Dear design office,

We build special machines to order for steel yards and demolition firms, each one for a single customer. Several of them now ask for a tracked plasma-cutting robot: a radio-controlled carriage that drives up to the plate, with a six-axis arm and its own cutting power source on board. We expect to build about 24 a year.

It should cut 15 mm steel lying on trestles 0.7 m high, at least 1 m straight ahead of its own front, and swing up to 60° to either side. The arm must carry 10 kg on a tool face to ISO 9409-1-50-4-M6 and come back to a taught point within 0.5 mm. It will hold the P80 hand torch (100 A, 30 mm handle) that our customers already stock.

It has to pass narrow doors and ride on tail lifts: at most 850 mm wide, 1.2 m long without the arm, and 350 kg. It needs 100 mm of clearance between the tracks, 1.5 km/h, ramps of 10°, and it must turn on the spot.

Our chargers are 48 V, and one charge should last four working hours. Cutting power and air come from the site: 400 V, 32 A by an IEC 60309 plug on a 21 mm lead, and a 15 mm air hose. Expect grinding dust, sparks and the odd shower.

Anyone at the machine or holding the radio must be able to stop everything, and nothing may restart by itself. One fitter should get at the inside without a hoist and change fuses without opening the machine up. We also want to repair any joint of the arm ourselves.

This is a premium machine: reliability comes before price, though we won't pay for show. We are a sheet-metal and machining shop. At this number we can't pay for moulds or dies, and large sheets don't fit our tumbler, so their edges are finished by hand.

Regards

The designer's answer:

**Reaching past its own tracks**

The brief pulls two ways: a long arm with 10 kg on its end, on a carriage that fits a narrow door. I size the chassis at the mass limit, 350 kg or 3,430 N.

The arm's links are 612 and 572 mm, and the last axis lies 116 mm further out, so it reaches 1,300 mm from a shoulder 587 mm above the ground. With the arm in the middle of the deck, 502 mm behind the front of the tracks, only 0.8 m is left ahead. So its base goes to the front, 157 mm behind the tracks' front. That leaves 1.14 m at shoulder height and about 1.13 m with the wrist 80 mm over a plate at 0.7 m, not counting the torch.

Does it tip? The front rollers touch down 148 mm behind the hull's front. Payload and outstretched arm pull forward about that line with roughly 290 Nm. Battery (30 kg) and power source (about 40 kg), both some 0.45 m behind it, hold back with 310 Nm, before hull and tracks are counted. The heavy units therefore stand behind the arm, source on one side and control cabinet on the other. The price is swing: the base turns through 195°, not all round, because beyond that the arm meets the source and its leads.

**Tracks, and what turns them**

I buy endless rubber tracks, 160 mm wide with a 72 mm pitch. Seven sprocket teeth put the steel cords at a radius of 7 × 72 / 2π = 80.2 mm. At 60 rpm that is 0.50 m/s, or 1.8 km/h. A 10° ramp takes 596 N plus about 340 N of rolling drag. Two worm gearmotors rated at 85 Nm give 2 × 85 / 0.0802 = 2,120 N. Turning on the spot is harder: with a friction of 0.7 over 552 mm of ground contact, plus the rolling drag, it takes about 59 Nm per sprocket, still under 85.

Motors in the sprockets would have to fit inside the 104 mm circle left by the track's guide horns, out in the grit. I keep motor, brake and worm in the hull, and send a 25 mm C45 shaft out through a flanged bearing unit. At the peak of 150 Nm the track pulls 1,870 N, 79 mm outside the bearing. That bends the shaft to 96 MPa, and torsion, the track's pretension and the keyways' notch effect come on top: its fatigue strength has yet to be worked out.

Each frame is welded mainly from 40 mm square tube and 8 mm plate and bolts to the hull. Its four rollers and idler run on sealed 6204 bearings, with a second lip seal outside each on a hardened sleeve. Two screws push the idler back to tension the track. It runs 20 mm forward to let the track on.

The hull is a folded 4 mm tub with a 3 mm shroud round its front. The deck's ribs end 30 mm above the tub's sides, and sparks would fly in through that slot. So 2 mm steel strips are screwed along both sides and reach 20 mm past the ribs' lower edge, and between the ribs the rear plate rises as high. The track driver gets less air for it. Laser, press brake and welding need no tooling at 24 a year. They ask for flat blanks, and for room for a welding torch at every rib.

**Joints we can rebuild**

A bought arm would go back to its maker for repair. I draw one joint module in three sizes instead: large for base and shoulder, medium for the elbow, small for the three wrist axes. All share the same rotor bearings, brake parts, encoders and driver board.

Planetary gears with 5 arc minutes of play would let the torch wander 1,300 × 0.00145 = 1.9 mm. So I use 100:1 strain wave gears with frameless motors. A 19-bit encoder on each output resolves 0.016 mm at full reach.

With the load's centre 100 mm beyond the flange and the wrist bent for the longest lever, that centre lies 612 + 572 + 224 = 1,408 mm from the shoulder. The payload then takes 98 N × 1.41 m = 138 Nm, and I estimate as much again for the arm itself, about 275 Nm in all. The motor gives 4 Nm × 100 × 0.7 = 280 Nm, with peaks of 330. That only just holds the load, and leaves little for quick starts at full stretch. By the same estimate the elbow needs about 125 of its 129 Nm, and the first wrist axis about 24 of its 35.

When power fails, a sprung pin rises between the spokes of a star wheel on the motor shaft. The wheel can slip between two linings: 392 N × 2 × 0.35 × 14.8 mm × 100 is about 400 Nm at the large joints. That is more than the load and less than the 647 Nm the gear bears for a moment.

The seven housings are A356, sand cast from four patterns, with 4 to 5 mm walls. Only seats, ports, rims and screw holes are machined. Round inner parts are turned from 6061 and steel. The rounded caps are printed in nylon, which needs no mould. The links are drawn aluminium tubes, bonded and pinned to turned ends.

**Torch, leads and air**

Data runs through a 10 mm bore in every joint, and power through all but the last. The torch lead, 22 mm in its sleeve, can't, so it lies outside the arm. The arc starts with high voltage, so a 19 mm phenolic disc separates the nylon torch clamp from the tool face. Two over-centre latches free the torch.

A 100 A arc at about 140 V takes 14 kW. The site gives the 16 kW inverter 22 kVA, but losses and power factor add to its draw, so the mains current must still be calculated. The site's lead and hose are clamped on a tail plate midway between the tracks and reaching to the edge of their sweep; their pull goes into an eye bolt.

Three stop buttons and the radio each break two channels to a relay board. With buttons on the cabinet alone, someone beside the power source would have to go round it, so the third sits on the source's outer side, 963 mm above the ground. Its contacts share the plug of the source's interlock, and pulling that plug stops the machine too. The board drops the battery rail, the arm's brakes fall, and the source's inverter loses its mains. Only the reset button brings them back.

**Getting under a loaded deck**

A lift-off deck would mean hoisting arm, source and cabinet, at least 84 kg. So the deck hinges at the front and tips 37.6°. The two side struts lie almost in line with the hinge when it is shut: their lever is 16 mm, growing to about 245 when open. A steeper 1,600 N strut in the hull has 206 mm from the start, so it gives 330 Nm, and its end lock holds the deck open. The fitter first raises the arm and takes out two bolts. I estimate 180 N at the rear handles. The four battery fuses sit behind a hatch in the hull's rear. A thermal fuse on the power source's charging resistor would lie inside the case, so the resistor has a cut-out instead, whose reset button comes through the rear panel.

Assembly runs from the ground up: weld and coat, build the track frames, fit drives and tracks, then battery and contactors. The equipped deck is hung from a hoist and its struts pinned while it is open; the strips along the hull's rim go on before the side struts. Each joint's drive is built on the bench and slid into its housing. The arm then goes together from the foot outward, and caps close it once the leads are plugged in.

**Against the brief**

- Reach: met, 1.13 m ahead over the trestles. Swing: met, at least 70° to either side.
- Payload: to be tested. At full stretch, holding 10 kg takes nearly all the rated torque of shoulder and elbow by estimate. Before release their load has to be worked out from the masses of parts and torch lead; above 280 or 129 Nm they need stronger drives.
- Return within 0.5 mm, and 15 mm plate: to be tested.
- Tool face: met, four M6 on a 50 mm circle. Torch, mains plug, lead and hose: met, with a 30 mm clamp, a 400 V, 32 A inlet, and clamps bored 20 and 14 mm to grip 21 and 15.
- Width: met, 771 mm from the side pod to the bolt heads on the other side. Length: met, about 1,060 mm.
- Mass: to be tested. I estimate 290 kg, and even 320 would pass, but the first machine must be weighed.
- Clearance: met, 130 mm under the lowest screw heads.
- Speed: met, 1.8 km/h. Ramp and turning: met on torque; grip to be tested.
- Chargers: the battery is 48 V too, but LiFePO4; we must ask the buyer whether their charging voltage suits it.
- Four hours: 48 V × 60 Ah allows 720 W on average; to be tested.
- Stops: no restart without the reset button: met in the circuit, to be tested on every machine. A stop within everyone's reach: met at the sides and rear, with two buttons on the cabinet and one on the power source's outer side. For someone in front the nearest is 612 mm behind the tracks' front, past the arm, so a fourth must be added there.
- One-man opening: to be tested. Fuses: met, as the battery's four are behind the hatch and the power source's cut-out is reset from outside. Joint repair: met, as each drive comes out as a unit; its motor is glued in and is changed together with its case and shaft.
- Dust and showers: to be tested. The power source first needs filters, and hoods over its two rear fan openings. Sparks: to be tested. The strips end 420 mm above the ground and the ribs 400, so they overlap by 20 mm; gaps of 2 to 5 mm over the shroud and round the ribs' rear ends stay open, and so do one of 12 mm before each rib's front end and the floor drains. Those 12 mm gaps must be covered and the drains screened before release. The track driver's heat behind the strips: to be tested.
- No moulds or dies: met for the printed and cut parts, but the housings need four casting patterns and the louvres two tools for the turret press. Price: not costed. Reliability: not shown, as the life of gears and bearings isn't worked out yet.

There are two more weak spots. The arm's limits are in software, with no hard stops, so a fault there can drive it into the source and its leads. And the large sheets' edges cost hand work.

The model below doesn't yet have the fourth stop button, covers, screens, filters and fan hoods named above, nor the first two changes below. It mustn't be released before all of these are in it and the buyer has answered about the chargers and the third point:

1. Give base, shoulder and elbow hard stops that catch the loaded arm before it meets the source; with the upper arm raised, the elbow alone can fold the forearm back onto it. Their strength has to be worked out.
2. Swap the louvres for laser-cut slots under folded hoods. These must pass as much air as the louvres, 36 × 62 × 5 = 11,200 mm² at the front alone, and stay out of the arm's swing. Their depth has to be worked out.
3. Ask the buyer: will you pay for four casting patterns, or more per machine for housings milled from solid?

design.py (build123d, millimetres) builds the pieces and their assembly, and ends with product, the parts list, where each made piece names the folder of its shop programs. Its other words: bodies: what moves as one, the first standing still; joins: how the copies of a body hold; joints: a tree, each at 0 in the pose drawn; stops: copies that meet at the end of a range; loops: pins that close a linkage; couples: gears, screws, belts and cables; rolls: how it runs on the floor; cables: drawn only; order: each copy with the way it comes from, and how far; show: about six seconds of the product at work; along: threaded on before the wire is fixed; yearly: how many are made in a year; spec: the ratings, loads, sizes and flows of such a product; drives: what moves each axis; tools: tool points with their payload. Part 1 of 7:

FILE: design.py
"""Tracked plasma-cutting robot: a six-axis arm, an inverter power source and a control cabinet on a rubber-tracked chassis."""

import math
from collections import defaultdict
from dataclasses import dataclass
from functools import cache

from build123d import *


# ---------------------------------------------------------------- standard parts
PITCH = {3: 0.5, 4: 0.7, 5: 0.8, 6: 1, 8: 1.25, 10: 1.5, 12: 1.75}  # ISO metric coarse threads
TAP_DRILL = {3: 2.5, 4: 3.3, 5: 4.2, 6: 5, 8: 6.8, 10: 8.5, 12: 10.2}
CLEARANCE = {3: 3.4, 4: 4.5, 5: 5.5, 6: 6.6, 8: 9, 10: 11, 12: 13.5}
COUNTERBORE = {3: 6.2, 4: 7.5, 5: 9.5, 6: 11}
CAP_HEAD = {3: (5.5, 2.5), 4: (7, 3), 5: (8.5, 4), 6: (10, 5), 8: (13, 6), 10: (16, 8)}  # ISO 4762: head, key
BUTTON_HEAD = {4: (7.6, 2.2, 2.5), 5: (9.5, 2.75, 3), 6: (10.5, 3.3, 4), 8: (14, 4.4, 5)}  # ISO 7380: head, height, key
HEXAGON = {3: (5.5, 2, 4), 4: (7, 2.8, 5), 5: (8, 3.5, 6.2), 8: (13, 5.3, 9.2), 10: (16, 6.4, 8.4), 12: (18, 7.5, 10.8)}  # flats, bolt head, nut (to M8 self-locking)
SUNK_HEAD = 2.24  # ISO 10642: head over thread diameter
TAPPING = {2.9: (5.5, 2.4, 2.2), 4.2: (8, 3.5, 3.2)}  # pan head, its height, pilot hole
BALL_BEARINGS = {"6805": (25, 37, 7, 28.8), "6204": (20, 47, 14, 28.6), "6701": (12, 18, 4, 14)}  # bore, outside, width, inner ring
LEAD_IN = 0.5  # chamfer on seats and spigots
SLIP = 0.04  # play of a spigot in its bore
BOND = 0.1  # play of a bonded seat
RUNNING = 0.02  # play of a hub that slides onto its seat
BEARING_FIT = 0.01  # k5 on a bearing's shaft seat
HOUSING_FIT, SLIDING_FIT = 0.02, 0.03  # N7 in a ball bearing's housing, and F7 where its outer ring slides in and is bonded
SEAL_GAP, PILOT_SEAL_GAP = 1, 0.5  # between a lip seal and the ball bearing beside it: in a track wheel, and in a rotor shaft
RING_FIT = 0.04  # s6 in the H7 bore of the motor's encoder ring
PILOT_FIT = 0.01  # play of the pilots that centre a strain wave set
DOWEL_FIT = 0.02  # a dowel's hole is reamed so much under size where it is pressed in, and over size where it slides
PANEL_HOLE, SOCKET_HOLE, PANEL_PLAY, KEY_PLAY = 22, 20, 0.3, 0.2  # bushes of panel fittings; the play of a bush, and of its key
# What is worked by twisting has keys on its bush: their width, reach from the axis, and angles
SWITCH_KEYS = (3, 12.8, (90,))  # IEC 60947-5-1: a hole of 22.3 with a keyway 3.2 wide, 24.1 over both
SOCKET_KEYS = (4, 12.3, (0, 180))
KEYED = {**dict.fromkeys(("Battery isolator", "Key switch", "Mains switch", "Stop button"), SWITCH_KEYS), **dict.fromkeys(("Power socket", "Signal socket"), SOCKET_KEYS)}

# ---------------------------------------------------------------- hull and deck (y = 0 is the hull's front)
HULL_W, HULL_L = 400, 875
SHROUD_T, SHROUD_BOTTOM, SHROUD_TOP, CHEEK_L = 3, 132, 398, 351
TUB_T, TUB_BOTTOM, TUB_TOP = 4, 135, 370
TUB_X = HULL_W / 2 - SHROUD_T  # its outer faces
FLOOR_Z = TUB_BOTTOM + TUB_T
FRONT_SCREWS_X, FRONT_SCREWS_Z, SHROUD_SCREWS_Y = 100, 257, 27  # two screws in the front, and two under it
SHROUD_LUG_W, SHROUD_LUG_T = 36, 10  # take the two under it
DECK_W, DECK_FRONT, DECK_REAR, DECK_Z, DECK_EDGE, DECK_T = 700, -10, 930, 440, 40, 4
UNDER_DECK = DECK_Z - DECK_T
RIB_T, RIB_Y, PAD_T, PAD_L = 12, (10, 915), 10, 200  # ribs and arm pad under the deck
RIB_X = TUB_X - RIB_T - 5  # the ribs swing past the posts
HULL_BOND_AT, DECK_BOND_AT = (-62, 70), (-66, 400)  # studs of the earth strap across the hinge
CABLE_LUG_AT, CABLE_LUG_W = (-72, 56, 400), 50
POST_Y, POST_W, POST_T, POST_BOTTOM = 678, 40, 20, 335
RIM_T, RIM_Z, RIM_SCREW_Z, RIM_SCREW_INSET = 2, (350, 420), 357, 20  # strips that close the slot between hull and deck, before and behind the posts
RIM_STRIPS = {"Front rim strip": (CHEEK_L + 1, POST_Y - POST_W / 2 - 1), "Rear rim strip": (POST_Y + POST_W / 2 + 1, HULL_L)}
LOCK_X, LOCK_LUG, LOCK_HOLE, LOCK_POST_D, LOCK_BOLT_L = 155, (50, 54, 10), 14, 30, 30  # two bolts lock the deck from below
LOCK_Y = HULL_L + LOCK_LUG[1] / 2
GRIP_X, GRIP_Z, GRIP_SPAN, GRIP_D, GRIP_H = 255, 416, 100, 12, 40  # two handles on the deck's rear edge
TETHER_X, TETHER_Z, TETHER_W, TETHER_LEG, TETHER_T = 235, 386, 36, 40, 3
TAIL_W, TAIL_Y, TAIL_T, TAIL_CLAMPS_Y, TAIL_EYE_Y = 150, (870, 1000), 8, 950, 980  # the site's lead and hose are held midway between the tracks
TAIL_CLAMPS = {"Lead": (45, 20, 50, 36, 33), "Hose": (-45, 14, 42, 33, 26)}  # DIN 3015-1 groups 3 and 2: x, bore, length, height, screws apart
TAIL_CLAMP_W, TAIL_COVER_T = 30, 3
EYE_THREAD, EYE_COLLAR, EYE_RING = (12, 20.5), (30, 10), (30, 54, 26)  # DIN 580 M12; the ring's bore, outside and height of its middle
DRAINS_AT, DRAIN_D = [(x, y) for x in (-160, 160) for y in (140, 390, 835)], 14
HINGE_X, HINGE_L, HINGE_Y, HINGE_Z, HINGE_D, HINGE_PIN, LEAF_T, LEAF_H = 157, 84, -7.5, 388, 14, 8, 4, 31
GAS_SPRING_X, GLAND_L = 230, 20


@dataclass(frozen=True)
class Strut:
    """A gas spring between hull and deck."""

    hull_eye: tuple  # y, z
    deck_eye: tuple
    out: float  # between its eyes, run out
    body: tuple  # the tube's ends, from its eye
    tube_d: float
    rod_d: float
    eye_t: float
    pivot: tuple  # ISO 7379 shoulder screw: shoulder, its length, thread, its length, head, its height

    shut = property(lambda s: math.dist(s.hull_eye, s.deck_eye))

    def angle(self, length):
        """At the hinge, between the two eyes when they are so far apart."""
        a, b = (math.dist((HINGE_Y, HINGE_Z), eye) for eye in (self.hull_eye, self.deck_eye))
        return math.degrees(math.acos((a ** 2 + b ** 2 - length ** 2) / (2 * a * b)))


SIDE_STRUT = Strut((775, 341), (282, 381), out=604, body=(24, 327), tube_d=22, rod_d=10, eye_t=10, pivot=(8, 12, 6, 11, 13, 5.5))
LIFT_STRUT = Strut((75, 160), (275, 412), out=438, body=(32, 253), tube_d=28, rod_d=14, eye_t=12, pivot=(10, 30, 8, 13, 16, 7))
DECK_OPEN = LIFT_STRUT.angle(LIFT_STRUT.out) - LIFT_STRUT.angle(LIFT_STRUT.shut)  # the lift strut runs out and locks while the side struts still have 13 of stroke
LUG_T, LUG_W, LUG_H, LUG_FACE, SPRING_BOSS_D = 12, 30, UNDER_DECK - SIDE_STRUT.deck_eye[1], GAS_SPRING_X - SIDE_STRUT.pivot[1] / 2, 36
CHEEK_T, LIFT_CHEEK_Y = 8, (150, LIFT_STRUT.deck_eye[0] + 17)  # the lift strut's two forks
CHEEK_X, LIFT_PIN_HOLE = LIFT_STRUT.pivot[1] / 2 - CHEEK_T, LIFT_STRUT.pivot[0] + 0.3

# ---------------------------------------------------------------- running gear
TRACK_X, TRACK_W, TRACK_LINKS, TRACK_BAND, TRACK_T = 295, 160, 28, 16, 32  # a 160 x 72 x 28 rubber track
TRACK_CORDS, TRACK_OPENING = 8.2, (20, 40)  # cords from the inner face
HORN_X, HORN_W, HORN_H = 20, 12, 20  # guide horns
SIPES_X, SIPE_W, SIPE_DEPTH = range(26, 67, 10), 1.5, 1.5
WHEEL_Z, WHEEL_R = 215, 72  # sprocket and idler
SPROCKET_Y, SPROCKET_TEETH, SPROCKET_T, TOOTH_H, TOOTH_ROOT, TOOTH_TIP = 62, 7, 15, 19, 30, 13
IDLER_Y, IDLER_RIM, IDLER_HUB_D, IDLER_W = 762, 24, 64, 60
ROLLER_D, ROLLER_W, ROLLER_WAIST_D, ROLLER_WAIST = 96, 108, 54, 60
ROLLER_Z, ROLLER_Y = TRACK_T + ROLLER_D / 2, (148, 332, 516, 700)
OVER_SPACERS, AXLE_D, AXLE_THREAD, WHEEL_BORE = 114, 25, 20, 41
AXLE_SUNK = 0.5  # an axle ends inside its spacers, so that its bolts clamp them and the bearings' inner rings
AXLE_L = OVER_SPACERS - 2 * AXLE_SUNK
SHIM_T, IDLER_SLOT = 0.5, 14  # shims at the axles' ends take up what the welded frame is out
CHEEK_GAP = OVER_SPACERS + 2 * SHIM_T
IDLER_WASHER = (13, 30, 6)  # DIN 7349; it bridges the fork's slot
WHEEL_SEAL_W, SPACER_D, SPACER_NOSE, SPACER_BORE = 7, 30, 27, 20.2  # a DIN 3760 seal runs on the spacer between bearing and cheek
BEARING_SUNK = WHEEL_SEAL_W + SEAL_GAP
SEAT_DEPTH = BEARING_SUNK + BALL_BEARINGS["6204"][2]
FRAME_T, FRAME_BOTTOM, FRAME_TOP, FRAME_OVERHANG = 8, 58, 138, 28
BEAM, BEAM_WALL, STUB_Y, STUB_END = 40, 3, (222, 660), 360
STUB_Z = FRAME_TOP + BEAM / 2
STUB_ROOT = (HULL_W / 2, TUB_X)  # the front stub stands on the shroud, the rear one on the tub
MOUNT_T, MOUNT_W, MOUNT_H, MOUNT_BOLTS, MOUNT_Z = 15, 116, 72, (88, 28), 172
STUB_CAP_T, STUB_CAP_SUNK = 10, 2
STUB_MOUTH = STUB_END + STUB_CAP_T + STUB_CAP_SUNK
HULL_RIB_Y, HULL_RIB_H = (STUB_Y[0], 540, STUB_Y[1]), 44  # across the floor, from stub to stub and under the battery
FORK_Y, FORK_H, FORK_SLOT, FORK_WEB_T, TENSION_X = (641, 800), 64, (732, 781), 10, 40
SHAFT_D, KEY_W, KEY_H, KEY_L, KEYWAY_DEPTH = 25, 8, 7, 40, 4  # DIN 6885 A 8 x 7
SHAFT_PLAY, SHAFT_THREAD, HUB_KEYWAY = 0.02, 16, (KEY_W + 0.04, SHAFT_D / 2 + KEY_H - KEYWAY_DEPTH + 0.3)
GEARBOX_W, GEARBOX_SIZE, GEARBOX_SLEEVE, WORM_Z, TRACK_MOTOR_D, TRACK_MOTOR_END = 104, 96, 35, 50, 100, 320
UNIT_SIZE, UNIT_BOLTS, UNIT_T, UNIT_RING = 95, 70, 14, (1.7, 35.8)  # UCF205 flanged bearing unit
GEARBOX_X = TUB_X - TUB_T - GEARBOX_W / 2
SLEEVE_HALF = HULL_W / 2 + UNIT_RING[0] - GEARBOX_X
HUB_X, HUB_END, HUB_D, HUB_FLANGE_D, HUB_FLANGE_T, HUB_PCD = HULL_W / 2 + UNIT_RING[1], 306, 50, 92, 12, 72
SHAFT_X = (GEARBOX_X - SLEEVE_HALF + 1, HUB_END - 1)
KEY_X = (GEARBOX_X, 268)
END_WASHER_D, END_WASHER_T = 40, 5
# What the hull holds is: sizes, and places on its floor
DRIVER_PLATE, DRIVER_SIZE, DRIVER_FLANGE, DRIVER_SCREWS = (230, 130, 10), (110, 116, 42), 5, (90, 104)
BATTERY_SIZE, BATTERY_FLANGE, BATTERY_SCREWS = (320, 380, 180), (364, 150, 4), (344, HULL_RIB_Y[2] - HULL_RIB_Y[1])
BATTERY_Y, BATTERY_Z = sum(HULL_RIB_Y[1:]) / 2, FLOOR_Z + HULL_RIB_H
FLOOR_UNITS = {"Contactor": [(52, 165), (-52, 165)], "Control converter": [(-42, 272)]}
FUSES_X, FUSES_Y, FUSES_Z, FUSE_PLATE_W, FUSE_PLATE_H = {"Main fuse": 55, "Branch fuses": -40}, 815, 220, 190, 130  # behind the battery, facing the hatch
HATCH_OPENING, HATCH_SIZE, HATCH_SCREWS, HATCH_T = (200, 104), (240, 136), (220, 116), 2
POLE_X, POLE_INSET, POLE_D, POLE_H = 45, 25, 16, 12
UNIT_SCREWS = 40  # the two bottom threads of a bought unit, apart
REAR_FITTINGS, REAR_FITTINGS_Z = {"Key switch": 110, "Charging socket": 0, "Battery isolator": -110}, 315

# ---------------------------------------------------------------- arm
ARM_Y = 115  # base axis, behind the hull's front
POSE = (200, 123, 107.5, -35, 196, 0)  # each joint's turn from its port
BASE_RANGE = (-90, 105)  # all that this deck leaves it: the joint itself turns 360 each way, but beyond these the arm meets the power source and its leads
UPPER_ARM, FOREARM = 612, 572  # between axes
UPPER_TUBE_D, UPPER_TUBE_WALL = 105, 2.5
FORE_TUBE_D, FORE_TUBE_WALL = 86, 2
PLUG_LENGTH, PLUG_WALL = 30, 3  # a tube end's bonded lap
LAP_STOCK, LAP_PLAY = 0.5, 0.2  # each end is bored H8 so much over the drawn tube's bore; the plug is h8, and leaves a bond line of 0.1 to 0.15
LINK_PIN, UPPER_PIN_ANGLE, FORE_PIN_ANGLE = (4, 6), 180, 0  # a dowel clocks each end in its tube, so that the axes are parallel
FLARE_LENGTH, CONE_LENGTH, COLLAR_LENGTH = 48, 66, 3  # tube ends between port and tube
ADAPTER_SIZE, ADAPTER_T, ADAPTER_SCREWS = 200, 20, (172, 76)
FOOT_H, FOOT_NECK_D, FOOT_BORE, FOOT_LUG_T, FOOT_LUG_W, FOOT_PCD = 45, 136, 122, 13, 24, 170
FOOT_PIN_D, FOOT_PIN_X, FOOT_PIN_SEAT, FOOT_PIN_HOLE = 6, 65.5, 5.98, 6.05  # two locating pins
CABLE_HOLE = 30  # through adapter plate and deck
BASE_SOCKET_SIZE, BASE_SOCKET_T, BASE_SOCKET_SCREWS, BASE_PLUG_THREAD, BASE_PLUG_L = 42, 3, 32, 22, 26  # the arm's connector
TOOL_FLANGE_H, TOOL_FACE_D, TOOL_PCD, TOOL_RECESS_D, TOOL_RECESS_H = 33, 63, 50, 31.5, 6  # ISO 9409-1-50-4-M6
TOOL_PIN_HOLE, TOOL_SOCKET_Z, TOOL_SOCKET_DEPTH = 6.01, 16.5, 28  # pin hole and tool connector

JOINT_GAP = 1  # between a housing and the port that it turns on
FLAT_RING_W, RING_STRETCH, RING_PROUD = 4, 1.8, 1.2  # the last two on the diameter
RING_RECESS = 1
PORT_PLAY = 0.1  # of a spigot in a port
HEAD_SUNK = 0.3  # of the radial screws under the rings
CAP_WALL, CAP_SCREW_ANGLES, CAP_SCREW_INSET, CAP_BOSS_D = 2.5, (68, 180, 292), 5, 8
SPOT_FACE_D, SPOT_FACE_SUNK = 4, 1  # a level start for each cap thread in the slanted rim, inside the gasket
CAP_LIP_LAND = 1  # where a counterbore runs out through the cap's rounded edge, its lip ends so thick
GASKET_W, GASKET_T, GASKET_INSET, SQUEEZE = 2.8, 1, 0.2, 0.2  # under each cap's edge; gaskets and flat rings are squeezed by the last
BEARING_Z, OUTPUT_PILOT, OUTPUT_WEB, CARRIER_FLANGE = 2, 1.5, 7, 3
CUP_SCREWS, SPLINE_SCREWS, OUTPUT_SCREWS = 8, 12, 12
CUP_PILOT, CARRIER_PILOT = 1, 1.5  # depths at which the output bearing centres the flexspline and the gear carrier
HOLLOW_D, HOLLOW_BORE, HOLLOW_SEAT, HOLLOW_END = 14, 10, 13, BALL_BEARINGS["6701"][0]
ROTOR_BORE, WAVE_SEAT, ROTOR_SHOULDER, ENCODER_SEAT, STAR_SEAT = 15, 22, 28, 24, 22
DRIVE_FLAT, WAVE_NOSE = 10, 3.5  # the flats that drive wave generator and brake washers, from the axis; the shaft's end beyond the first
SHIELD_T, SHIELD_PILOT, SHIELD_LIP, SHIELD_BORE = 9, 2, 1.3, 29
WAVE_WASHER = (33, 36.6, 0.5, 1.7)  # bore, outside, sheet, fitted height; it is 3.8 high when free
MOTOR_RING_Z, MOTOR_RING_D, MOTOR_RING_H = 0.5, 36, 4  # heights from here on: above the end shield
BRAKE_Z, BRAKE_D, BRAKE_WASHER_T, LINING_T = MOTOR_RING_Z + MOTOR_RING_H, 36, 1.5, 1
STAR_Z, STAR_T, STAR_D, STAR_HUB, STAR_SPOKES = BRAKE_Z + BRAKE_WASHER_T + LINING_T, 2, 56, 42, 6
BRAKE_SPRING_Z, BRAKE_SPRING = STAR_Z + STAR_T + LINING_T + BRAKE_WASHER_T, (22.5, 31.5, 0.35)  # bore, outside, sheet; it is 3.4 high when free
CIRCLIP_T, CIRCLIP_DEPTH = 1.2, 0.5  # DIN 471
ROTOR_END, SEAL_D, SEAL_W = 17, 16, 3
PILOT_BEARING_Z = ROTOR_END - BALL_BEARINGS["6701"][2]
SEAL_Z = PILOT_BEARING_Z - PILOT_SEAL_GAP - SEAL_W
OUTPUT_RING_Z, OUTPUT_RING_D, OUTPUT_RING_H, SET_SCREW_ANGLE = 17.5, 26, 5, 210
OUTPUT_READER_X = 1.5 - OUTPUT_RING_D / 2
SOLENOID_R, SOLENOID_ANGLE, SOLENOID_D, SOLENOID_H, SOLENOID_SUNK = 26, 150, 12, 10, 5
BRAKE_PIN_D, BRAKE_PIN_Z, BRAKE_PIN_COLLAR, BRAKE_STROKE = 5, -1, 1.5, 3
READER_R, READER_ANGLE, READER_H = 26, 270, 3
LEAD_SLOT, LEAD_ANGLE, PHASE_PITCH = (17, 8), 90, 4.5  # the motor's plug, 14 x 5.5, passes the slot
UNDER_STAR_Z = (2.4, 3.6)  # the two bends of phase wires that come up under the star wheel, and run out past it before they rise
STANDOFF_H, STANDOFF_R, STANDOFF_ANGLE = 25, 32.5, 60
BOARD_D, BOARD_BORE, BOARD_FLAT, BOARD_T, BOARD_HOLE = 73, 16, 33, 1.6, 3.2
CONTACT_D, CONTACT_L = 5.5, 18  # a mated single-pole power contact; its plug passes the hollow shaft beside the other two leads
SHAFT_SOCKETS, PORT_SOCKETS = ((3.1, -11), (-3.1, -11), (-14, 1.5)), ((28, -8.5), (28, -2.3), (28, 7))  # where plus, minus and data leave their plugs
UNDER_SOCKET_R, PHASE_SOCKET_H, SIGNAL_SOCKET_H = 32, 9, 5


@dataclass(frozen=True)
class JointSize:
    """One size of the joint module. Z runs from the output face to the cap, and the port points along X."""

    name: str
    od: float  # housing
    wall: float
    top: float  # of the cap
    slant: float  # of the rim under the cap
    cap_edge: float
    blend: float  # between housing and port
    port_d: float
    port_z: float
    port_x: float
    band: float  # width of the two rings on the port
    socket_d: float
    socket_h: float
    coupling: tuple  # radial screws: thread, length, count
    screw: int  # axial screws: thread
    count: int  # of those round the bearing
    cup_screw: tuple  # thread, length
    brake_springs: tuple  # nested wave washers: how many, and each one's fitted height and newtons
    bearing_d: float  # crossed roller bearing
    bearing_w: float
    roller_pcd: float
    outer_pcd: float
    inner_pcd: float
    passage: float  # through which the drive slides into the housing
    gear: int  # strain wave set: frame size
    spline_d: float
    spline_w: float
    spline_pcd: float
    cup_h: float
    cup_sunk: float  # into the output bearing
    boss_d: float
    boss_pcd: float
    stator_d: float  # frameless motor
    stack: float
    overhang: float  # of the end windings
    air_gap_d: float
    rotor_bore: float
    slots: int
    case_d: float
    floor: float

    spigot_d = property(lambda s: s.socket_d - PORT_PLAY)
    seat_d = property(lambda s: s.bearing_d + SLIP)
    bearing_top = property(lambda s: BEARING_Z + s.bearing_w)
    ledge_z = property(lambda s: s.bearing_top + CARRIER_FLANGE)
    ledge_top = property(lambda s: s.ledge_z + 2 * s.screw + 2)
    cup_z = property(lambda s: s.bearing_top - s.cup_sunk)
    cup_thread = property(lambda s: s.cup_screw[1] - s.screw - 1)
    carrier_pilot_d = property(lambda s: s.roller_pcd + 8)
    cup_d = property(lambda s: round(s.gear * 2.54))
    spline_z = property(lambda s: s.cup_z + s.cup_h)
    case_z = property(lambda s: s.spline_z + s.spline_w)
    front_bearing_z = property(lambda s: s.case_z + s.floor - BALL_BEARINGS["6805"][2])
    stack_z = property(lambda s: s.case_z + s.floor + 1 + s.overhang)
    shield_z = property(lambda s: s.stack_z + s.stack + s.overhang + 1)
    rear_bearing_z = property(lambda s: s.shield_z + SHIELD_T - SHIELD_LIP - WAVE_WASHER[3] - BALL_BEARINGS["6805"][2])
    shield_top = property(lambda s: s.shield_z + SHIELD_T)
    brake_clip_z = property(lambda s: BRAKE_SPRING_Z + (s.brake_springs[0] - 1) * BRAKE_SPRING[2] + s.brake_springs[1])
    shield_pcd = property(lambda s: (s.stator_d + s.case_d) / 2)
    lead_r = property(lambda s: (s.stator_d + s.air_gap_d) / 4 - 1)
    board_z = property(lambda s: s.shield_top + STANDOFF_H)
    rise = property(lambda s: math.tan(math.radians(s.slant)))
    rim_z = property(lambda s: s.port_z + s.port_d / 2 + 2 - s.od / 2 * s.rise)
    rim = property(lambda s: Plane(Pos(0, 0, s.rim_z) * Rot(0, -s.slant, 0)))
    port = property(lambda s: Pos(s.port_x, 0, s.port_z) * Rot(0, 90, 0))
    band_d = property(lambda s: s.port_d - 2 * RING_RECESS)


LARGE = JointSize(
    "Large", od=150, wall=5, top=170, slant=18, cap_edge=16, blend=10, port_d=146, port_z=82, port_x=90, band=10.5,
    socket_d=135, socket_h=12, coupling=(4, 12, 8), screw=5, count=8, cup_screw=(8, 16), brake_springs=(4, 1.65, 98),
    bearing_d=142, bearing_w=16, roller_pcd=108, outer_pcd=131, inner_pcd=84, passage=120,
    gear=32, spline_d=110, spline_w=14, spline_pcd=100, cup_h=28, cup_sunk=1, boss_d=52, boss_pcd=40,
    stator_d=100, stack=25, overhang=6, air_gap_d=75, rotor_bore=62, slots=24, case_d=114, floor=15)
MEDIUM = JointSize(
    "Medium", od=118, wall=4.5, top=129, slant=23, cap_edge=12, blend=6, port_d=115, port_z=62, port_x=74, band=10.5,
    socket_d=104, socket_h=12, coupling=(4, 12, 8), screw=4, count=6, cup_screw=(6, 14), brake_springs=(2, 1.65, 98),
    bearing_d=110, bearing_w=13, roller_pcd=82, outer_pcd=101, inner_pcd=62, passage=92,
    gear=25, spline_d=85, spline_w=10, spline_pcd=75, cup_h=24, cup_sunk=6, boss_d=40, boss_pcd=30,
    stator_d=76, stack=22, overhang=3.5, air_gap_d=56, rotor_bore=45, slots=18, case_d=89, floor=11)
SMALL = JointSize(
    "Small", od=93, wall=4, top=116, slant=20, cap_edge=12, blend=6, port_d=90, port_z=59, port_x=57, band=8,
    socket_d=80, socket_h=9.5, coupling=(3, 10, 6), screw=3, count=6, cup_screw=(5, 12), brake_springs=(1, 2, 80),
    bearing_d=87, bearing_w=11, roller_pcd=65, outer_pcd=80, inner_pcd=48, passage=74,
    gear=20, spline_d=70, spline_w=7.5, spline_pcd=62, cup_h=21.5, cup_sunk=1, boss_d=32, boss_pcd=24,
    stator_d=60, stack=10, overhang=4.5, air_gap_d=43, rotor_bore=33, slots=18, case_d=73, floor=10)
UPPER_TUBE_LENGTH = UPPER_ARM - LARGE.port_x - FLARE_LENGTH - MEDIUM.port_x - COLLAR_LENGTH
FORE_TUBE_LENGTH = FOREARM - MEDIUM.port_x - CONE_LENGTH - SMALL.port_x - COLLAR_LENGTH

# ---------------------------------------------------------------- torch, its clamp and the camera (z = 0 is the tool flange's face)
INSULATOR_T, INSULATOR_PCD, BRACKET_FLOOR = 19, 30, 12
TOOL_PIN, TOOL_PIN_OUT, BRACKET_PIN = (6, 16), 6, (5, 16)  # the first is the locating pin of ISO 9409-1
NECK_SIZE, CLAMP_Z, CLAMP_W, CLAMP_H, CLAMP_DEPTH, CLAMP_EAR, CLAMP_GAP = (40, 44), 86, 76, 76, 20, 8, 1.5
LATCH_X, LATCH_SCREWS_Z, LATCH_ROD_Y = 10, (26, 34), 32
TORCH_D, TORCH_TAIL, TORCH_HEAD_X, TORCH_ROLL = 30, -62, 196, -15
GRIP_CORNER = 8  # the handle is eight-sided in the clamp
TORCH_TIP = -76  # below the handle's axis
STALK_X, STALK_PIVOTS, STALK_W, STALK_OUTER_T, STALK_INNER_T = -9, ((35, 49), (74, 41), (102, 46)), 12, 3, 5
TONGUE_W, TONGUE_END, TONGUE_PLAY = 14, -16, 0.4  # the stalk's foot, bonded into the bracket
CAMERA_TILT, CAMERA_TURN, CAMERA_SIZE, CAMERA_Z = -60, 5, (26, 48, 70), 36
LINK_BOX_SIZE, LINK_BOX_Z, LINK_BOX_ANGLE, TIE_W, WRIST_TIE_ANGLE = (46, 34, 56), 168, 208, 3.6, 270

# ---------------------------------------------------------------- power source (its origin: middle of the front frame's lower edge)
SOURCE_X, SOURCE_Y, SOURCE_Z = 187.5, 300, 523
SOURCE_W, SOURCE_L, SOURCE_H, CASE_T = 315, 605, 487, 1.5
CASE_X = SOURCE_W / 2 - CASE_T  # inner face of the sides
KINK_Z, LEAN = 338, 8  # above the kink the front leans back
LEAN_Y = (SOURCE_H - KINK_Z) * math.tan(math.radians(LEAN))
LEAN_L = math.hypot(LEAN_Y, SOURCE_H - KINK_Z)
BASE_FLANGE, FRONT_FLANGE, REAR_FLANGE, END_FLANGE = 25, 50, 40, 24
BASE_SCREWS = ((38, 14), (319, 14), (577, 14))  # of each side: y, z
FRONT_SCREWS = ((38, 180), (38, 322), (54, 448))
REAR_SCREWS = ((577, 175), (577, 324), (577, 439))
END_SCREWS_X, END_SCREWS_Y, TOP_SCREWS_Y = 40, (15, SOURCE_L - 15), (37, SOURCE_L - 15)  # under and on top
SIDE_LOUVRE, SIDE_LOUVRE_Y, SIDE_LOUVRE_Z = (80, 9, 5.5), 123, [52 + 12.5 * k for k in range(19)]
GRILLE_Y, GRILLE_Z, GRILLE_SCREWS = -22, (85, 312), [(x, z) for x in (-129, 129) for z in (112, 298)]
FRONT_LOUVRE, FRONT_LOUVRE_X, FRONT_LOUVRE_Z = (70, 11, 6.5), (-85, 0, 85), [121 + 14.5 * k for k in range(12)]
BEZEL_W, BEZEL_DEPTH, BROW_H, BROW_DEPTH = 20, 27, 30, 13
BEZEL_X = SOURCE_W / 2 - BEZEL_W
BEZEL_SCREWS_X, LOWER_BEZEL_SCREWS, UPPER_BEZEL_SCREWS, BROW_SCREWS_X = 146, (130, 280), (25, 115), 100  # from behind
FASCIA_T, FASCIA_H = 1, 118
DISPLAY_AT, DISPLAY_SIZE = (-75, 87), (50, 22)  # on the leaning face: across, up
KNOBS_AT, SWITCHES_AT, LAMPS_AT = ((-80, 39), (88, 84)), ((16, 91), (16, 41)), ((-42, 94), (-42, 83))
KNOB_HOLE, SWITCH_HOLE, LAMP_HOLE = 7, 12, 4
SOCKET_Z = 43
POWER_SOCKETS_X, SIGNAL_SOCKETS_X, SPARE_SOCKETS_X = (-25, 103), (-114, -66), (26, 62)  # the first two: torch, and work lead
AIR_BORE = 5
POD_Y, POD_Z, POD_L, POD_H, POD_DEPTH, POD_TAB, POD_SCREWS = 338, 265, 245, 77, 48, 18, (210, 99)
POD_HOLE, POD_PITCH, POD_COUNT, POD_SLOT = (15, 7), (32, 12.5), (7, 5), 20
POD_HOLE_Y, POD_HOLE_D = POD_Y - 85, 20  # for the leads to the arc starter
SOURCE_STOP_AT = (480, 440)  # stop button on the outer side: y, z
CUT_OUT_RESET = (8, 3)  # the charging resistor's reset button: diameter, and how far it stands out of the rear panel
HANDLE_Y, HANDLE_SPAN, HANDLE_H, HANDLE_W, HANDLE_SCREWS = (65, 540), 200, 36, 24, 160
LEG_W, LEG_DEPTH, LEG_FOOT, LEG_T, LEG_Y = 90, 60, 36, 3, (10, 490)
LEG_H, LEG_X = SOURCE_Z - DECK_Z, SOURCE_W / 2 - LEG_W / 2
LEG_TOP_BOLTS, LEG_FOOT_BOLT, LEG_NOTCH = ((-27, 32), (27, 32)), -20, 14
FAN_SIZE, FAN_T, FAN_SCREWS, FAN_OPENING = 120, 25, 105, 112  # 120 x 25 fan
SOURCE_FANS = ((-72, 110), (72, 110))
REAR_INLETS = {"Mains switch": (28, 400), "Air inlet": (-120, 200)}
MAINS_AT, MAINS_FLANGE, MAINS_SCREWS, MAINS_HOLE = (105, 400), (75, 75, 6), 60, 52  # IEC 60309 panel inlet, 32 A, above the lead's clamp
EARTH_STUDS = {"rear": (-120, 335), "front": (0, 310), "side": (500, 400), "hood": (0, 470), "base": (30, 545), "grille": (0, -9), "pod": (POD_Y - 20, 30)}
DECK_EARTH_AT, EARTH_TAG_L = (SOURCE_X + EARTH_STUDS["base"][0], SOURCE_Y + 570), 22
SOURCE_UNITS = {"Inverter module": [(-72, 410)], "Output rectifier": [(72, 410)], "Ferrite transformer": [(-10, 235)], "Output choke": [(20, 125)],
                "Bus capacitor": [(-112, 250), (-112, 170)], "Air valve": [(110, 250)], "Control card": [(112, 150)], "Earth bar": [(-20, 540)],
                "Coupling coil": [(-75, 95)], "Current sensor": [(71, 285)], "Pressure switch": [(71, 212)]}
REAR_UNITS, INTERLOCK_AT = {"Mains contactor": (75, 290), "Charging resistor": (5, 290), "Bypass contactor": (66, 206), "Pilot relay": (-55, 290), "Pilot resistor": (-40, 212)}, (125, 215)
REGULATOR_AT, AIR_COUPLING_AT = (225, 238), (TAIL_CLAMPS["Hose"][0], 730)  # on the deck
REGULATOR_INLET, MANIFOLD_X, MANIFOLD_TAILS, MANIFOLD_Z = (18, 20), -50, (24, 52), 38

# ---------------------------------------------------------------- control cabinet (its origin: middle of its front's lower edge)
CABINET_X, CABINET_Y, CABINET_W, CABINET_H = -230, 500, 200, 370
CABINET_L, CABINET_FLANGE, CABINET_FOOT = 410, 22, 36
CABINET_SIDE_SCREWS, CABINET_END_SCREWS, CABINET_SCREW_Y, CABINET_FOOT_Y = (40, 170, 300), 160, 13, 28
FOAM_T, FOAM_FITTED, FOAM_STOP = 3, 2, (4.5, 8)  # gaskets under lid and foot; a ring round each screw stops the squeeze at a third
CABINET_SILL, CABINET_RIM = FOAM_FITTED, CABINET_H - CASE_T - FOAM_FITTED
RIM_FLANGE, SILL_FLANGE, RIM_SCREWS = 20, 10, (178, 128)  # of the two long sides
LID_LIP, LID_PLAY = 14, 0.5
VENT_AT, VENT_SIZE, VENT_T, VENT_WINDOW, VENT_SLATS = (27, 299), 140, 14, (112, 92), 8
BEACON_AT, BEACON_D, BEACON_H, BEACON_LENS = (55, 160), 36, 118, 42
CATCH_Y, CATCH_Z = 40, 340
CABINET_UNITS = {"Arm controller": (-45, 220), "Arm supply": (62, 270)}
# The cabinet's controls
CABINET_CABLE_AT, GLANDS_Y, GLANDS_Z, SMALL_BUSH, FILTER_T = (70, 90), (230, 265, 300), 170, 12, 3
LID_STOP_AT, AERIAL_AT, RECEIVER_AT = (-20, 350), (55, 340), (45, 245)
PANEL_FITTINGS = {"Stop button": (70, 320), "Reset button": (130, 320), "Network socket": (45, 200)}  # in the left side: y, z
RELAY_BOARD, RELAY_BOARD_HOLES, RELAY_BOARD_MIDDLE, RELAY_BOARD_LIFT = (150, 80), (142, 72), (270, 300), 10
RELAY_SOCKETS = {"supply": (-56, -33), "contactors": (-39, -33), "precharge": (-22, -33), "controller": (5, -33), "source": (30, -33), "lid button": (54, -33),
                 "reset": (-56, 33), "side button": (-39, 33), "receiver": (-18, 33)}

# ---------------------------------------------------------------- sketches and features that many pieces use
UP = (Align.CENTER, Align.CENTER, Align.MIN)
DOWN = (Align.CENTER, Align.CENTER, Align.MAX)
FLIP = Rot(180, 0, 0)
CUT = Mode.SUBTRACT


def outline(corners, plane=Plane.XY):
    """A closed outline. A third number rounds that corner, or chamfers it if negative."""
    with BuildSketch() as sketch:
        with BuildLine():
            Polyline(*[corner[:2] for corner in corners], close=True)
        make_face()
        for u, v, size in (corner for corner in corners if len(corner) == 3):
            vertex = sketch.vertices().sort_by_distance((u, v, 0))[0]
            fillet(vertex, size) if size > 0 else chamfer(vertex, -size)
    return plane * sketch.sketch


def half_section(*corners):
    """The outline of a round piece about Z, by (diameter, z) corners."""
    return outline([(d / 2, *rest) for d, *rest in corners], Plane.XZ)


def ring_section(bore, outside, z0, z1):
    return half_section((bore, z0), (outside, z0), (outside, z1), (bore, z1))


def plain_ring(bore, outside, t):
    with BuildPart() as ring:
        revolve(ring_section(bore, outside, 0, t), Axis.Z)
    return ring.part


def circle_of(diameter, count, z=0, start=0):
    return [Rot(0, 0, start + k * 360 / count) * Pos(diameter / 2, 0, z) for k in range(count)]


def grid_of(across, along, z=0):
    return [Pos(i * across / 2, j * along / 2, z) for i in (-1, 1) for j in (-1, 1)]


def polar(radius, angle, z=0):
    return Rot(0, 0, angle) * Pos(radius, 0, z)


@cache
def tapped_hole(size, depth):
    """A blind thread down from z = 0, with the rest of its core hole and the drill's point."""
    core, end = TAP_DRILL[size], depth + 2.5 * PITCH[size]
    with BuildPart() as hole:
        revolve(half_section((0, 2), (size, 2), (size, -depth), (core, -depth), (core, -end), (0, -end - 0.3 * core)), Axis.Z)
    return hole.part


def tap(spots, size, depth):
    with Locations(*spots):
        add(tapped_hole(size, depth), mode=CUT)


def drill(spots, diameter, depth):
    with Locations(*spots):
        Cylinder(diameter / 2, depth, align=DOWN, mode=CUT)


def cut_out(name, spots, t, bush=PANEL_HOLE):
    """The hole for a panel fitting, with its keyways if it has keys."""
    drill(spots, bush + PANEL_PLAY, t)
    if name in KEYED:
        width, reach, angles = KEYED[name]
        with Locations(*[spot * Rot(0, 0, angle) for spot in spots for angle in angles]):
            Box(reach + PANEL_PLAY / 2, width + KEY_PLAY, t, align=(Align.MIN, Align.CENTER, Align.MAX), mode=CUT)


def block(x, y, z, mode=Mode.ADD):
    """A box between the bounds x, y and z."""
    with Locations((sum(x) / 2, sum(y) / 2, sum(z) / 2)):
        Box(abs(x[1] - x[0]), abs(y[1] - y[0]), abs(z[1] - z[0]), mode=mode)


def rod(diameter, z0, z1, at=Pos(), mode=Mode.ADD):
    with Locations(at * Pos(0, 0, (z0 + z1) / 2)):
        Cylinder(diameter / 2, abs(z1 - z0), mode=mode)


def hexagon(flats, z):
    with BuildSketch(Plane.XY.offset(z)) as sketch:
        RegularPolygon(flats / 2, 6, major_radius=False)
    return sketch.sketch


def folded_section(corners, t, plane):
    """The section of a bent sheet: one face runs through the corners, the metal lies to its left, and inner radii equal t."""
    points = [Vector(*corner) for corner in corners]
    ways = [(b - a).normalized() for a, b in zip(points, points[1:])]
    lefts = [Vector(-way.Y, way.X) for way in ways]
    near, far = [corners[0]], [tuple(points[0] + lefts[0] * t)[:2]]
    for point, a, b, way in zip(points[1:], lefts, lefts[1:], ways[1:]):
        outer = a.dot(way) > 0
        near.append((point.X, point.Y, 2 * t if outer else t))
        far.append((*tuple(point + (a + b) * (t / (1 + a.dot(b))))[:2], t if outer else 2 * t))
    return outline([*near, corners[-1], tuple(points[-1] + lefts[-1] * t)[:2], *far[::-1]], plane)


def flange(corner, out, toward, width, leg, t, wider=0):
    """A square flange on a sheet that ends 2 t short of it. Corner is the middle of its outer edge; past the bend it is wider at both ends."""
    plane = Plane(corner, x_dir=out, z_dir=Vector(out).cross(Vector(toward)))
    extrude(folded_section([(-3 * t, 0), (0, 0), (0, leg)], t, plane), width / 2, both=True)
    if wider:
        extrude(outline([(-t, 2 * t), (0, 2 * t), (0, leg), (-t, leg)], plane), width / 2 + wider, both=True)


def louvres(spots, length, width, height, t):
    """Hoods pressed up from the sheet's face at each spot, open toward its -Y."""
    with BuildPart(mode=Mode.PRIVATE) as hood:
        extrude(outline([(-width / 2, 0), (width / 2, 0), (-width / 2, height)], Plane.YZ), length / 2, both=True)
        ends = [(-length / 2, 0), (length / 2, 0), (length / 2 - height, height), (height - length / 2, height)]
        extrude(outline(ends, Plane.XZ), width, both=True, mode=Mode.INTERSECT)
    add([spot * hood.part for spot in spots])
    add([spot * Pos(0, 0, -t) * hood.part for spot in spots], mode=CUT)


# ---------------------------------------------------------------- screws, nuts and ball bearings
def shank(d, length):
    return [(d, -length + 0.1 * d), (0.8 * d, -length), (0, -length)]


@cache
def make_cap_screw(d, length):
    head, key = CAP_HEAD[d]
    with BuildPart() as screw:
        revolve(half_section((0, d), (head, d, -0.1 * d), (head, 0), (d, 0), *shank(d, length)), Axis.Z)
        extrude(hexagon(key, d), -0.55 * d, mode=CUT)
    return screw.part


@cache
def make_button_screw(d, length):
    head, high, key = BUTTON_HEAD[d]
    with BuildPart() as screw:
        revolve(half_section((0, high), (0.5 * head, high), (0.85 * head, 0.6 * high), (head, 0.2 * high), (head, 0), (d, 0), *shank(d, length)), Axis.Z)
        extrude(hexagon(key, high), -0.6 * high, mode=CUT)
    return screw.part


@cache
def make_sunk_screw(d, length):
    with BuildPart() as screw:
        revolve(half_section((0, 0), (SUNK_HEAD * d, 0), (d, (1 - SUNK_HEAD) * d / 2), *shank(d, length)), Axis.Z)
        extrude(hexagon(d / 2 + 0.5, 0), -0.44 * d, mode=CUT)
    return screw.part


@cache
def make_hexagon_bolt(d, length):
    flats, high, _ = HEXAGON[d]
    with BuildPart() as bolt:
        revolve(half_section((0, 0), (d, 0), *shank(d, length)), Axis.Z)
        extrude(hexagon(flats, 0), high)
    return bolt.part


@cache
def make_tapping_screw(d, length):
    head, high, _ = TAPPING[d]
    with BuildPart() as screw:
        revolve(half_section((0, high), (0.65 * head, high), (head, 0.55 * high), (head, 0), (d, 0), (d, 0.8 * d - length), (0.2 * d, -length), (0, -length)), Axis.Z)
        with Locations(Pos(0, 0, high), Pos(0, 0, high) * Rot(0, 0, 90)):
            Box(0.5 * head, 0.12 * head, high, mode=CUT)
    return screw.part


@cache
def make_nut(d):
    flats, _, high = HEXAGON[d]
    with BuildPart() as nut:
        extrude(hexagon(flats, 0), high)
        Hole(d / 2)
    return nut.part


@cache
def make_standoff(length, stud):
    with BuildPart() as post:
        extrude(hexagon(5.5, 0), length)
        rod(3, -stud, 0)
        rod(3, length - 6, length, mode=CUT)
    return post.part


@cache
def make_dowel_pin(d, length):
    with BuildPart() as pin:
        revolve(half_section((0, 0), (d, 0, -0.1 * d), (d, length, -0.1 * d), (0, length)), Axis.Z)
    return pin.part


@cache
def make_bearing_inner_ring(number):
    bore, _, width, inner = BALL_BEARINGS[number]
    with BuildPart() as ring:
        revolve(ring_section(bore, inner, 0, width), Axis.Z)
    return ring.part


@cache
def make_bearing_outer_ring(number):
    _, outside, width, inner = BALL_BEARINGS[number]
    with BuildPart() as ring:
        revolve(half_section((inner + 0.1, 0), (outside, 0, -0.3), (outside, width, -0.3), (inner + 0.1, width)), Axis.Z)
    return ring.part


# ---------------------------------------------------------------- hull and deck
def across(x, y, z, side=1):
    """A frame whose Z points out to the right, or to the left."""
    return Pos(side * x, y, z) * Rot(0, side * 90, 0)


def from_below(x, y, z):
    return Pos(x, y, z) * FLIP


HULL_BOND, DECK_BOND = from_below(*HULL_BOND_AT, TUB_BOTTOM) * Rot(0, 0, -90), Pos(*DECK_BOND_AT, DECK_Z) * Rot(0, 0, -90)
DECK_EARTH = from_below(*DECK_EARTH_AT, UNDER_DECK) * Rot(0, 0, 90)


def unit_screw_spots(x, y, z):
    return [from_below(x, y + k * UNIT_SCREWS / 2, z) for k in (-1, 1)]


def floor_screw_spots():
    return [spot for spots in FLOOR_UNITS.values() for x, y in spots for spot in unit_screw_spots(x, y, TUB_BOTTOM)]


def shroud_screw_spots():
    return [from_below(side * FRONT_SCREWS_X, SHROUD_SCREWS_Y, TUB_BOTTOM) for side in (-1, 1)]


def strip_screw_spots(name, x, side):
    start, end = RIM_STRIPS[name]
    return [across(x, y, RIM_SCREW_Z, side) for y in (start + RIM_SCREW_INSET, end - RIM_SCREW_INSET)]


def mount_bolt_spots(x, y, side):
    return [across(x, y + spot.position.X, MOUNT_Z + spot.position.Y, side) for spot in grid_of(*MOUNT_BOLTS)]


def unit_bolt_spots(x, side):
    return [across(x, SPROCKET_Y, WHEEL_Z, side) * spot for spot in grid_of(UNIT_BOLTS, UNIT_BOLTS)]


def drill_hull_sides(x, t, stubs):
    for side in (1, -1):
        drill([across(x, SPROCKET_Y, WHEEL_Z, side)], GEARBOX_SLEEVE + 7, t)
        drill(unit_bolt_spots(x, side) + [spot for y in stubs for spot in mount_bolt_spots(x, y, side)], CLEARANCE[10], t)


@cache
def make_hull_tub():
    with BuildPart() as tub:
        section = [(-TUB_X, TUB_TOP), (-TUB_X, TUB_BOTTOM), (TUB_X, TUB_BOTTOM), (TUB_X, TUB_TOP)]
        extrude(folded_section(section, TUB_T, Plane.XZ.offset(-HULL_L)), HULL_L - 2 * SHROUD_T, dir=(0, -1, 0))
        drill_hull_sides(TUB_X, TUB_T, STUB_Y)
        drill([*floor_screw_spots(), HULL_BOND], CLEARANCE[5], TUB_T)
        drill(shroud_screw_spots(), CLEARANCE[8], TUB_T)
        drill([Pos(*at, FLOOR_Z) for at in DRAINS_AT], DRAIN_D, TUB_T)
        drill([spot for name in RIM_STRIPS for side in (1, -1) for spot in strip_screw_spots(name, TUB_X, side)], 4, TUB_T)
    return tub.part


def front_screw_spots(y=0):
    return [Pos(side * FRONT_SCREWS_X, y, FRONT_SCREWS_Z) * Rot(90, 0, 0) for side in (-1, 1)]

@cache
def make_front_shroud():
    with BuildPart() as shroud:
        section = [(-HULL_W / 2, CHEEK_L), (-HULL_W / 2, 0), (HULL_W / 2, 0), (HULL_W / 2, CHEEK_L)]
        extrude(folded_section(section, SHROUD_T, Plane.XY.offset(SHROUD_BOTTOM)), SHROUD_TOP - SHROUD_BOTTOM, dir=(0, 0, 1))
        drill_hull_sides(HULL_W / 2, SHROUD_T, STUB_Y[:1])
        drill(front_screw_spots(), CLEARANCE[8], SHROUD_T)
    return shroud.part


@cache
def make_shroud_lug():
    """Ties the shroud's lower edge to the floor."""
    half, front = SHROUD_LUG_W / 2, SHROUD_T - SHROUD_SCREWS_Y
    with BuildPart() as lug:
        extrude(outline([(-half, front), (half, front), (half, half, 10), (-half, half, 10)]), SHROUD_LUG_T)
        Hole(8 / 2)
    return lug.part


def hatch_screw_spots(z):
    return [Pos(0, FUSES_Z) * spot for spot in grid_of(*HATCH_SCREWS, z)]


@cache
def make_rear_plate():
    """Between the deck's ribs it rises as high as the rim strips."""
    half, inner, low, top = TUB_X - TUB_T, RIB_X - 3, DECK_Z - DECK_EDGE - 4, RIM_Z[1]
    with BuildPart() as plate:
        with BuildSketch():
            add(outline([(-half, FLOOR_Z, TUB_T), (half, FLOOR_Z, TUB_T), (half, low), (inner, low), (inner, top), (-inner, top), (-inner, low), (-half, low)]))
            with Locations((0, FUSES_Z)):
                RectangleRounded(*HATCH_OPENING, 8, mode=CUT)
        extrude(amount=TUB_T)
        for name, x in REAR_FITTINGS.items():
            cut_out(name, [Pos(x, REAR_FITTINGS_Z, TUB_T)], TUB_T)
        drill(hatch_screw_spots(TUB_T), 4, TUB_T)
    return plate.part


@cache
def make_fuse_hatch():
    """All fuses are changed through it, with the deck shut."""
    with BuildPart() as cover:
        with BuildSketch():
            with Locations((0, FUSES_Z)):
                RectangleRounded(*HATCH_SIZE, 10)
        extrude(amount=HATCH_T)
        drill(hatch_screw_spots(HATCH_T), CLEARANCE[4], HATCH_T)
    return cover.part


def fuse_screw_spots():
    return [spot for x in FUSES_X.values() for spot in unit_screw_spots(-x, FUSES_Z, -TUB_T)]


@cache
def make_fuse_plate():
    """Seen from behind; it stands on the hull's floor."""
    half, top = FUSE_PLATE_W / 2, FLOOR_Z + FUSE_PLATE_H
    with BuildPart() as plate:
        extrude(outline([(-half, FLOOR_Z), (half, FLOOR_Z), (half, top, 10), (-half, top, 10)]), -TUB_T)
        drill(fuse_screw_spots(), CLEARANCE[5], TUB_T)
    return plate.part


def rim_strip(name):
    """In side view; it overlaps the deck's ribs, and keeps sparks out of the hull."""
    (start, end), (low, top) = RIM_STRIPS[name], RIM_Z
    with BuildPart() as strip:
        extrude(outline([(start, low), (end, low), (end, top), (start, top)]), RIM_T)
        drill([Pos(y, RIM_SCREW_Z, RIM_T) for y in (start + RIM_SCREW_INSET, end - RIM_SCREW_INSET)], CLEARANCE[4], RIM_T)
    return strip.part


@cache
def make_front_rim_strip():
    return rim_strip("Front rim strip")


@cache
def make_rear_rim_strip():
    """Notched over the side strut's boss."""
    with BuildPart() as strip:
        add(rim_strip("Rear rim strip"))
        rod(SPRING_BOSS_D + 4, -RIM_T, 2 * RIM_T, Pos(*SIDE_STRUT.hull_eye), CUT)
    return strip.part


def battery_thread_spots():
    return [Pos(side * BATTERY_SCREWS[0] / 2, HULL_RIB_H, RIB_T / 2) * Rot(-90, 0, 0) for side in (-1, 1)]


@cache
def make_hull_rib():
    half = TUB_X - TUB_T
    with BuildPart() as rib:
        extrude(outline([(-half, 0, -8), (half, 0, -8), (half, HULL_RIB_H), (-half, HULL_RIB_H)]), RIB_T)
        tap(battery_thread_spots(), 6, 12)
    return rib.part


@cache
def make_deck_post():
    """The deck lies on it."""
    with BuildPart() as post:
        block((-POST_W / 2, POST_W / 2), (POST_BOTTOM, UNDER_DECK), (0, POST_T))
    return post.part


@cache
def make_lock_lug():
    """Its wide hole lets the bolt find the deck's post."""
    width, length, t = LOCK_LUG
    with BuildPart() as lug:
        extrude(outline([(-width / 2, -length / 2), (width / 2, -length / 2), (width / 2, length / 2, 10), (-width / 2, length / 2, 10)]), t)
        Hole(LOCK_HOLE / 2)
    return lug.part


@cache
def make_lock_post():
    with BuildPart() as post:
        rod(LOCK_POST_D, 0, UNDER_DECK - TUB_TOP)
        tap([FLIP], 10, LOCK_BOLT_L - LOCK_LUG[2] + 3)
    return post.part


@cache
def make_lock_bolt():
    """DIN 6921 M10."""
    with BuildPart() as bolt:
        revolve(half_section((0, 3.5), (14, 3.5), (22.3, 1.5), (22.3, 0), (10, 0), *shank(10, LOCK_BOLT_L)), Axis.Z)
        extrude(hexagon(15, 0), 9.2)
    return bolt.part


@cache
def make_keel_plate():
    """From the shroud to the first rib; two of them are the lift strut's lower fork."""
    with BuildPart() as plate:
        block((SHROUD_T, HULL_RIB_Y[0] - RIB_T / 2), (FLOOR_Z, FLOOR_Z + HULL_RIB_H), (0, CHEEK_T))
        drill([Pos(*LIFT_STRUT.hull_eye, CHEEK_T)], LIFT_PIN_HOLE, CHEEK_T)
    return plate.part


@cache
def make_lift_cheek():
    """Under arm pad and deck; two of them are the lift strut's upper fork."""
    (front, rear), step, pad, low = LIFT_CHEEK_Y, ARM_Y + PAD_L / 2 + 6, UNDER_DECK - PAD_T, LIFT_STRUT.deck_eye[1] - 14
    with BuildPart() as plate:
        extrude(outline([(front, low, -18), (rear, low, 12), (rear, UNDER_DECK), (step, UNDER_DECK), (step, pad), (front, pad)]), CHEEK_T)
        drill([Pos(*LIFT_STRUT.deck_eye, CHEEK_T)], LIFT_PIN_HOLE, CHEEK_T)
    return plate.part


DECK_GRIPS = [Pos(side * GRIP_X, DECK_REAR, GRIP_Z) * Rot(-90, 0, 0) for side in (-1, 1)]
AIR_COUPLING = Pos(*AIR_COUPLING_AT, DECK_Z)


def grip_screw_spots(z):
    return [from_below(side * GRIP_SPAN / 2, 0, z) for side in (-1, 1)]


@cache
def make_deck_handle():
    half = GRIP_SPAN / 2
    with BuildPart() as handle:
        with BuildLine(Plane.XZ) as bow:
            FilletPolyline((-half, 0), (-half, GRIP_H), (half, GRIP_H), (half, 0), radius=16)
        with BuildSketch(Plane(Pos(-half, 0))):
            Circle(GRIP_D / 2)
        sweep(path=bow.line)
        drill(grip_screw_spots(0), 6, 12)
    return handle.part


@cache
def make_tether_bracket():
    """A spare lug under the deck's rear edge. It lies over the right track, so nothing that trails is tied to it."""
    with BuildPart() as bracket:
        extrude(folded_section([(-TETHER_LEG, 0), (0, 0), (0, TETHER_LEG)], TETHER_T, Plane.YZ), TETHER_W / 2, both=True)
        drill([Pos(0, -TETHER_LEG / 2, TETHER_T)], CLEARANCE[8], TETHER_T)
    return bracket.part


def tail_clamp_screw_spots(kind, z):
    return [Pos(side * TAIL_CLAMPS[kind][4] / 2, 0, z) for side in (-1, 1)]


def tail_thread_spots():
    return [Pos(x, TAIL_CLAMPS_Y) * spot for kind, (x, *_) in TAIL_CLAMPS.items() for spot in tail_clamp_screw_spots(kind, TAIL_T)]


@cache
def make_tail_plate():
    """Welded on the deck's middle; it reaches past the sweep of the tracks."""
    (front, rear), half = TAIL_Y, TAIL_W / 2
    with BuildPart() as plate:
        extrude(outline([(-half, front, 6), (half, front, 6), (half, rear, 20), (-half, rear, 20)]), TAIL_T)
        drill(tail_thread_spots(), 6, TAIL_T)
        drill([Pos(0, TAIL_EYE_Y, TAIL_T)], CLEARANCE[12], TAIL_T)
    return plate.part


@cache
def make_tail_clamp(kind):
    """One half, with its bore along Y. Shut, the pair is 1 smaller than the lead of 21 or the hose of 15 that it grips."""
    _, bore, length, height, _ = TAIL_CLAMPS[kind]
    with BuildPart() as half:
        Box(length, TAIL_CLAMP_W, height / 2, align=DOWN)
        rod(bore, -TAIL_CLAMP_W, TAIL_CLAMP_W, Rot(90, 0, 0), CUT)
        drill(tail_clamp_screw_spots(kind, 0), CLEARANCE[6], height / 2)
    return half.part


@cache
def make_tail_clamp_cover(kind):
    with BuildPart() as cover:
        Box(TAIL_CLAMPS[kind][2], TAIL_CLAMP_W, TAIL_COVER_T, align=UP)
        drill(tail_clamp_screw_spots(kind, TAIL_COVER_T), CLEARANCE[6], TAIL_COVER_T)
    return cover.part


@cache
def make_eye_bolt():
    """The stockings on the site's lead and hose hook into it, and take their drag."""
    (d, length), (collar, high), (bore, outside, middle) = EYE_THREAD, EYE_COLLAR, EYE_RING
    wire, rim = (outside - bore) / 2, 0.45 * high
    with BuildPart() as eye:
        revolve(half_section((0, rim), (collar, rim), (collar, 0), (d, 0), *shank(d, length)), Axis.Z)
        with Locations((0, 0, rim)):
            Cone(0.49 * collar, 0.28 * wire, high - rim, align=(Align.CENTER, Align.CENTER, Align.MIN))
        with Locations(Location((0, 0, middle), (90, 0, 0))):
            Torus((outside - wire) / 2, wire / 2)
    return eye.part


def leg_spots():
    return [Pos(SOURCE_X + side * LEG_X, SOURCE_Y + y, DECK_Z) for side in (-1, 1) for y in LEG_Y]


def cabinet_foot_spots(z):
    return [Pos(CABINET_X, CABINET_Y + CABINET_L / 2) * spot for spot in grid_of(CABINET_END_SCREWS, CABINET_L - 2 * CABINET_FOOT_Y, z)]


def deck_unit_spots(z):
    places_on_deck = [(CABINET_X + x, CABINET_Y + y) for x, y in CABINET_UNITS.values()] + [REGULATOR_AT, AIR_COUPLING_AT]
    return [spot for x, y in places_on_deck for spot in unit_screw_spots(x, y, z)]


CABINET_HOLE = Pos(CABINET_X, CABINET_Y, DECK_Z) * Pos(*CABINET_CABLE_AT)


def grommet(hole, t):
    with BuildPart() as ring:
        outside = [(hole + 6, 2, 1), (hole + 6, 0), (hole, 0), (hole, -t), (hole + 6, -t), (hole + 6, -t - 2, 1)]
        revolve(half_section((hole - 6, 2), *outside, (hole - 6, -t - 2)), Axis.Z)
    return ring.part


@cache
def make_deck_grommet():
    return grommet(CABLE_HOLE, DECK_T)
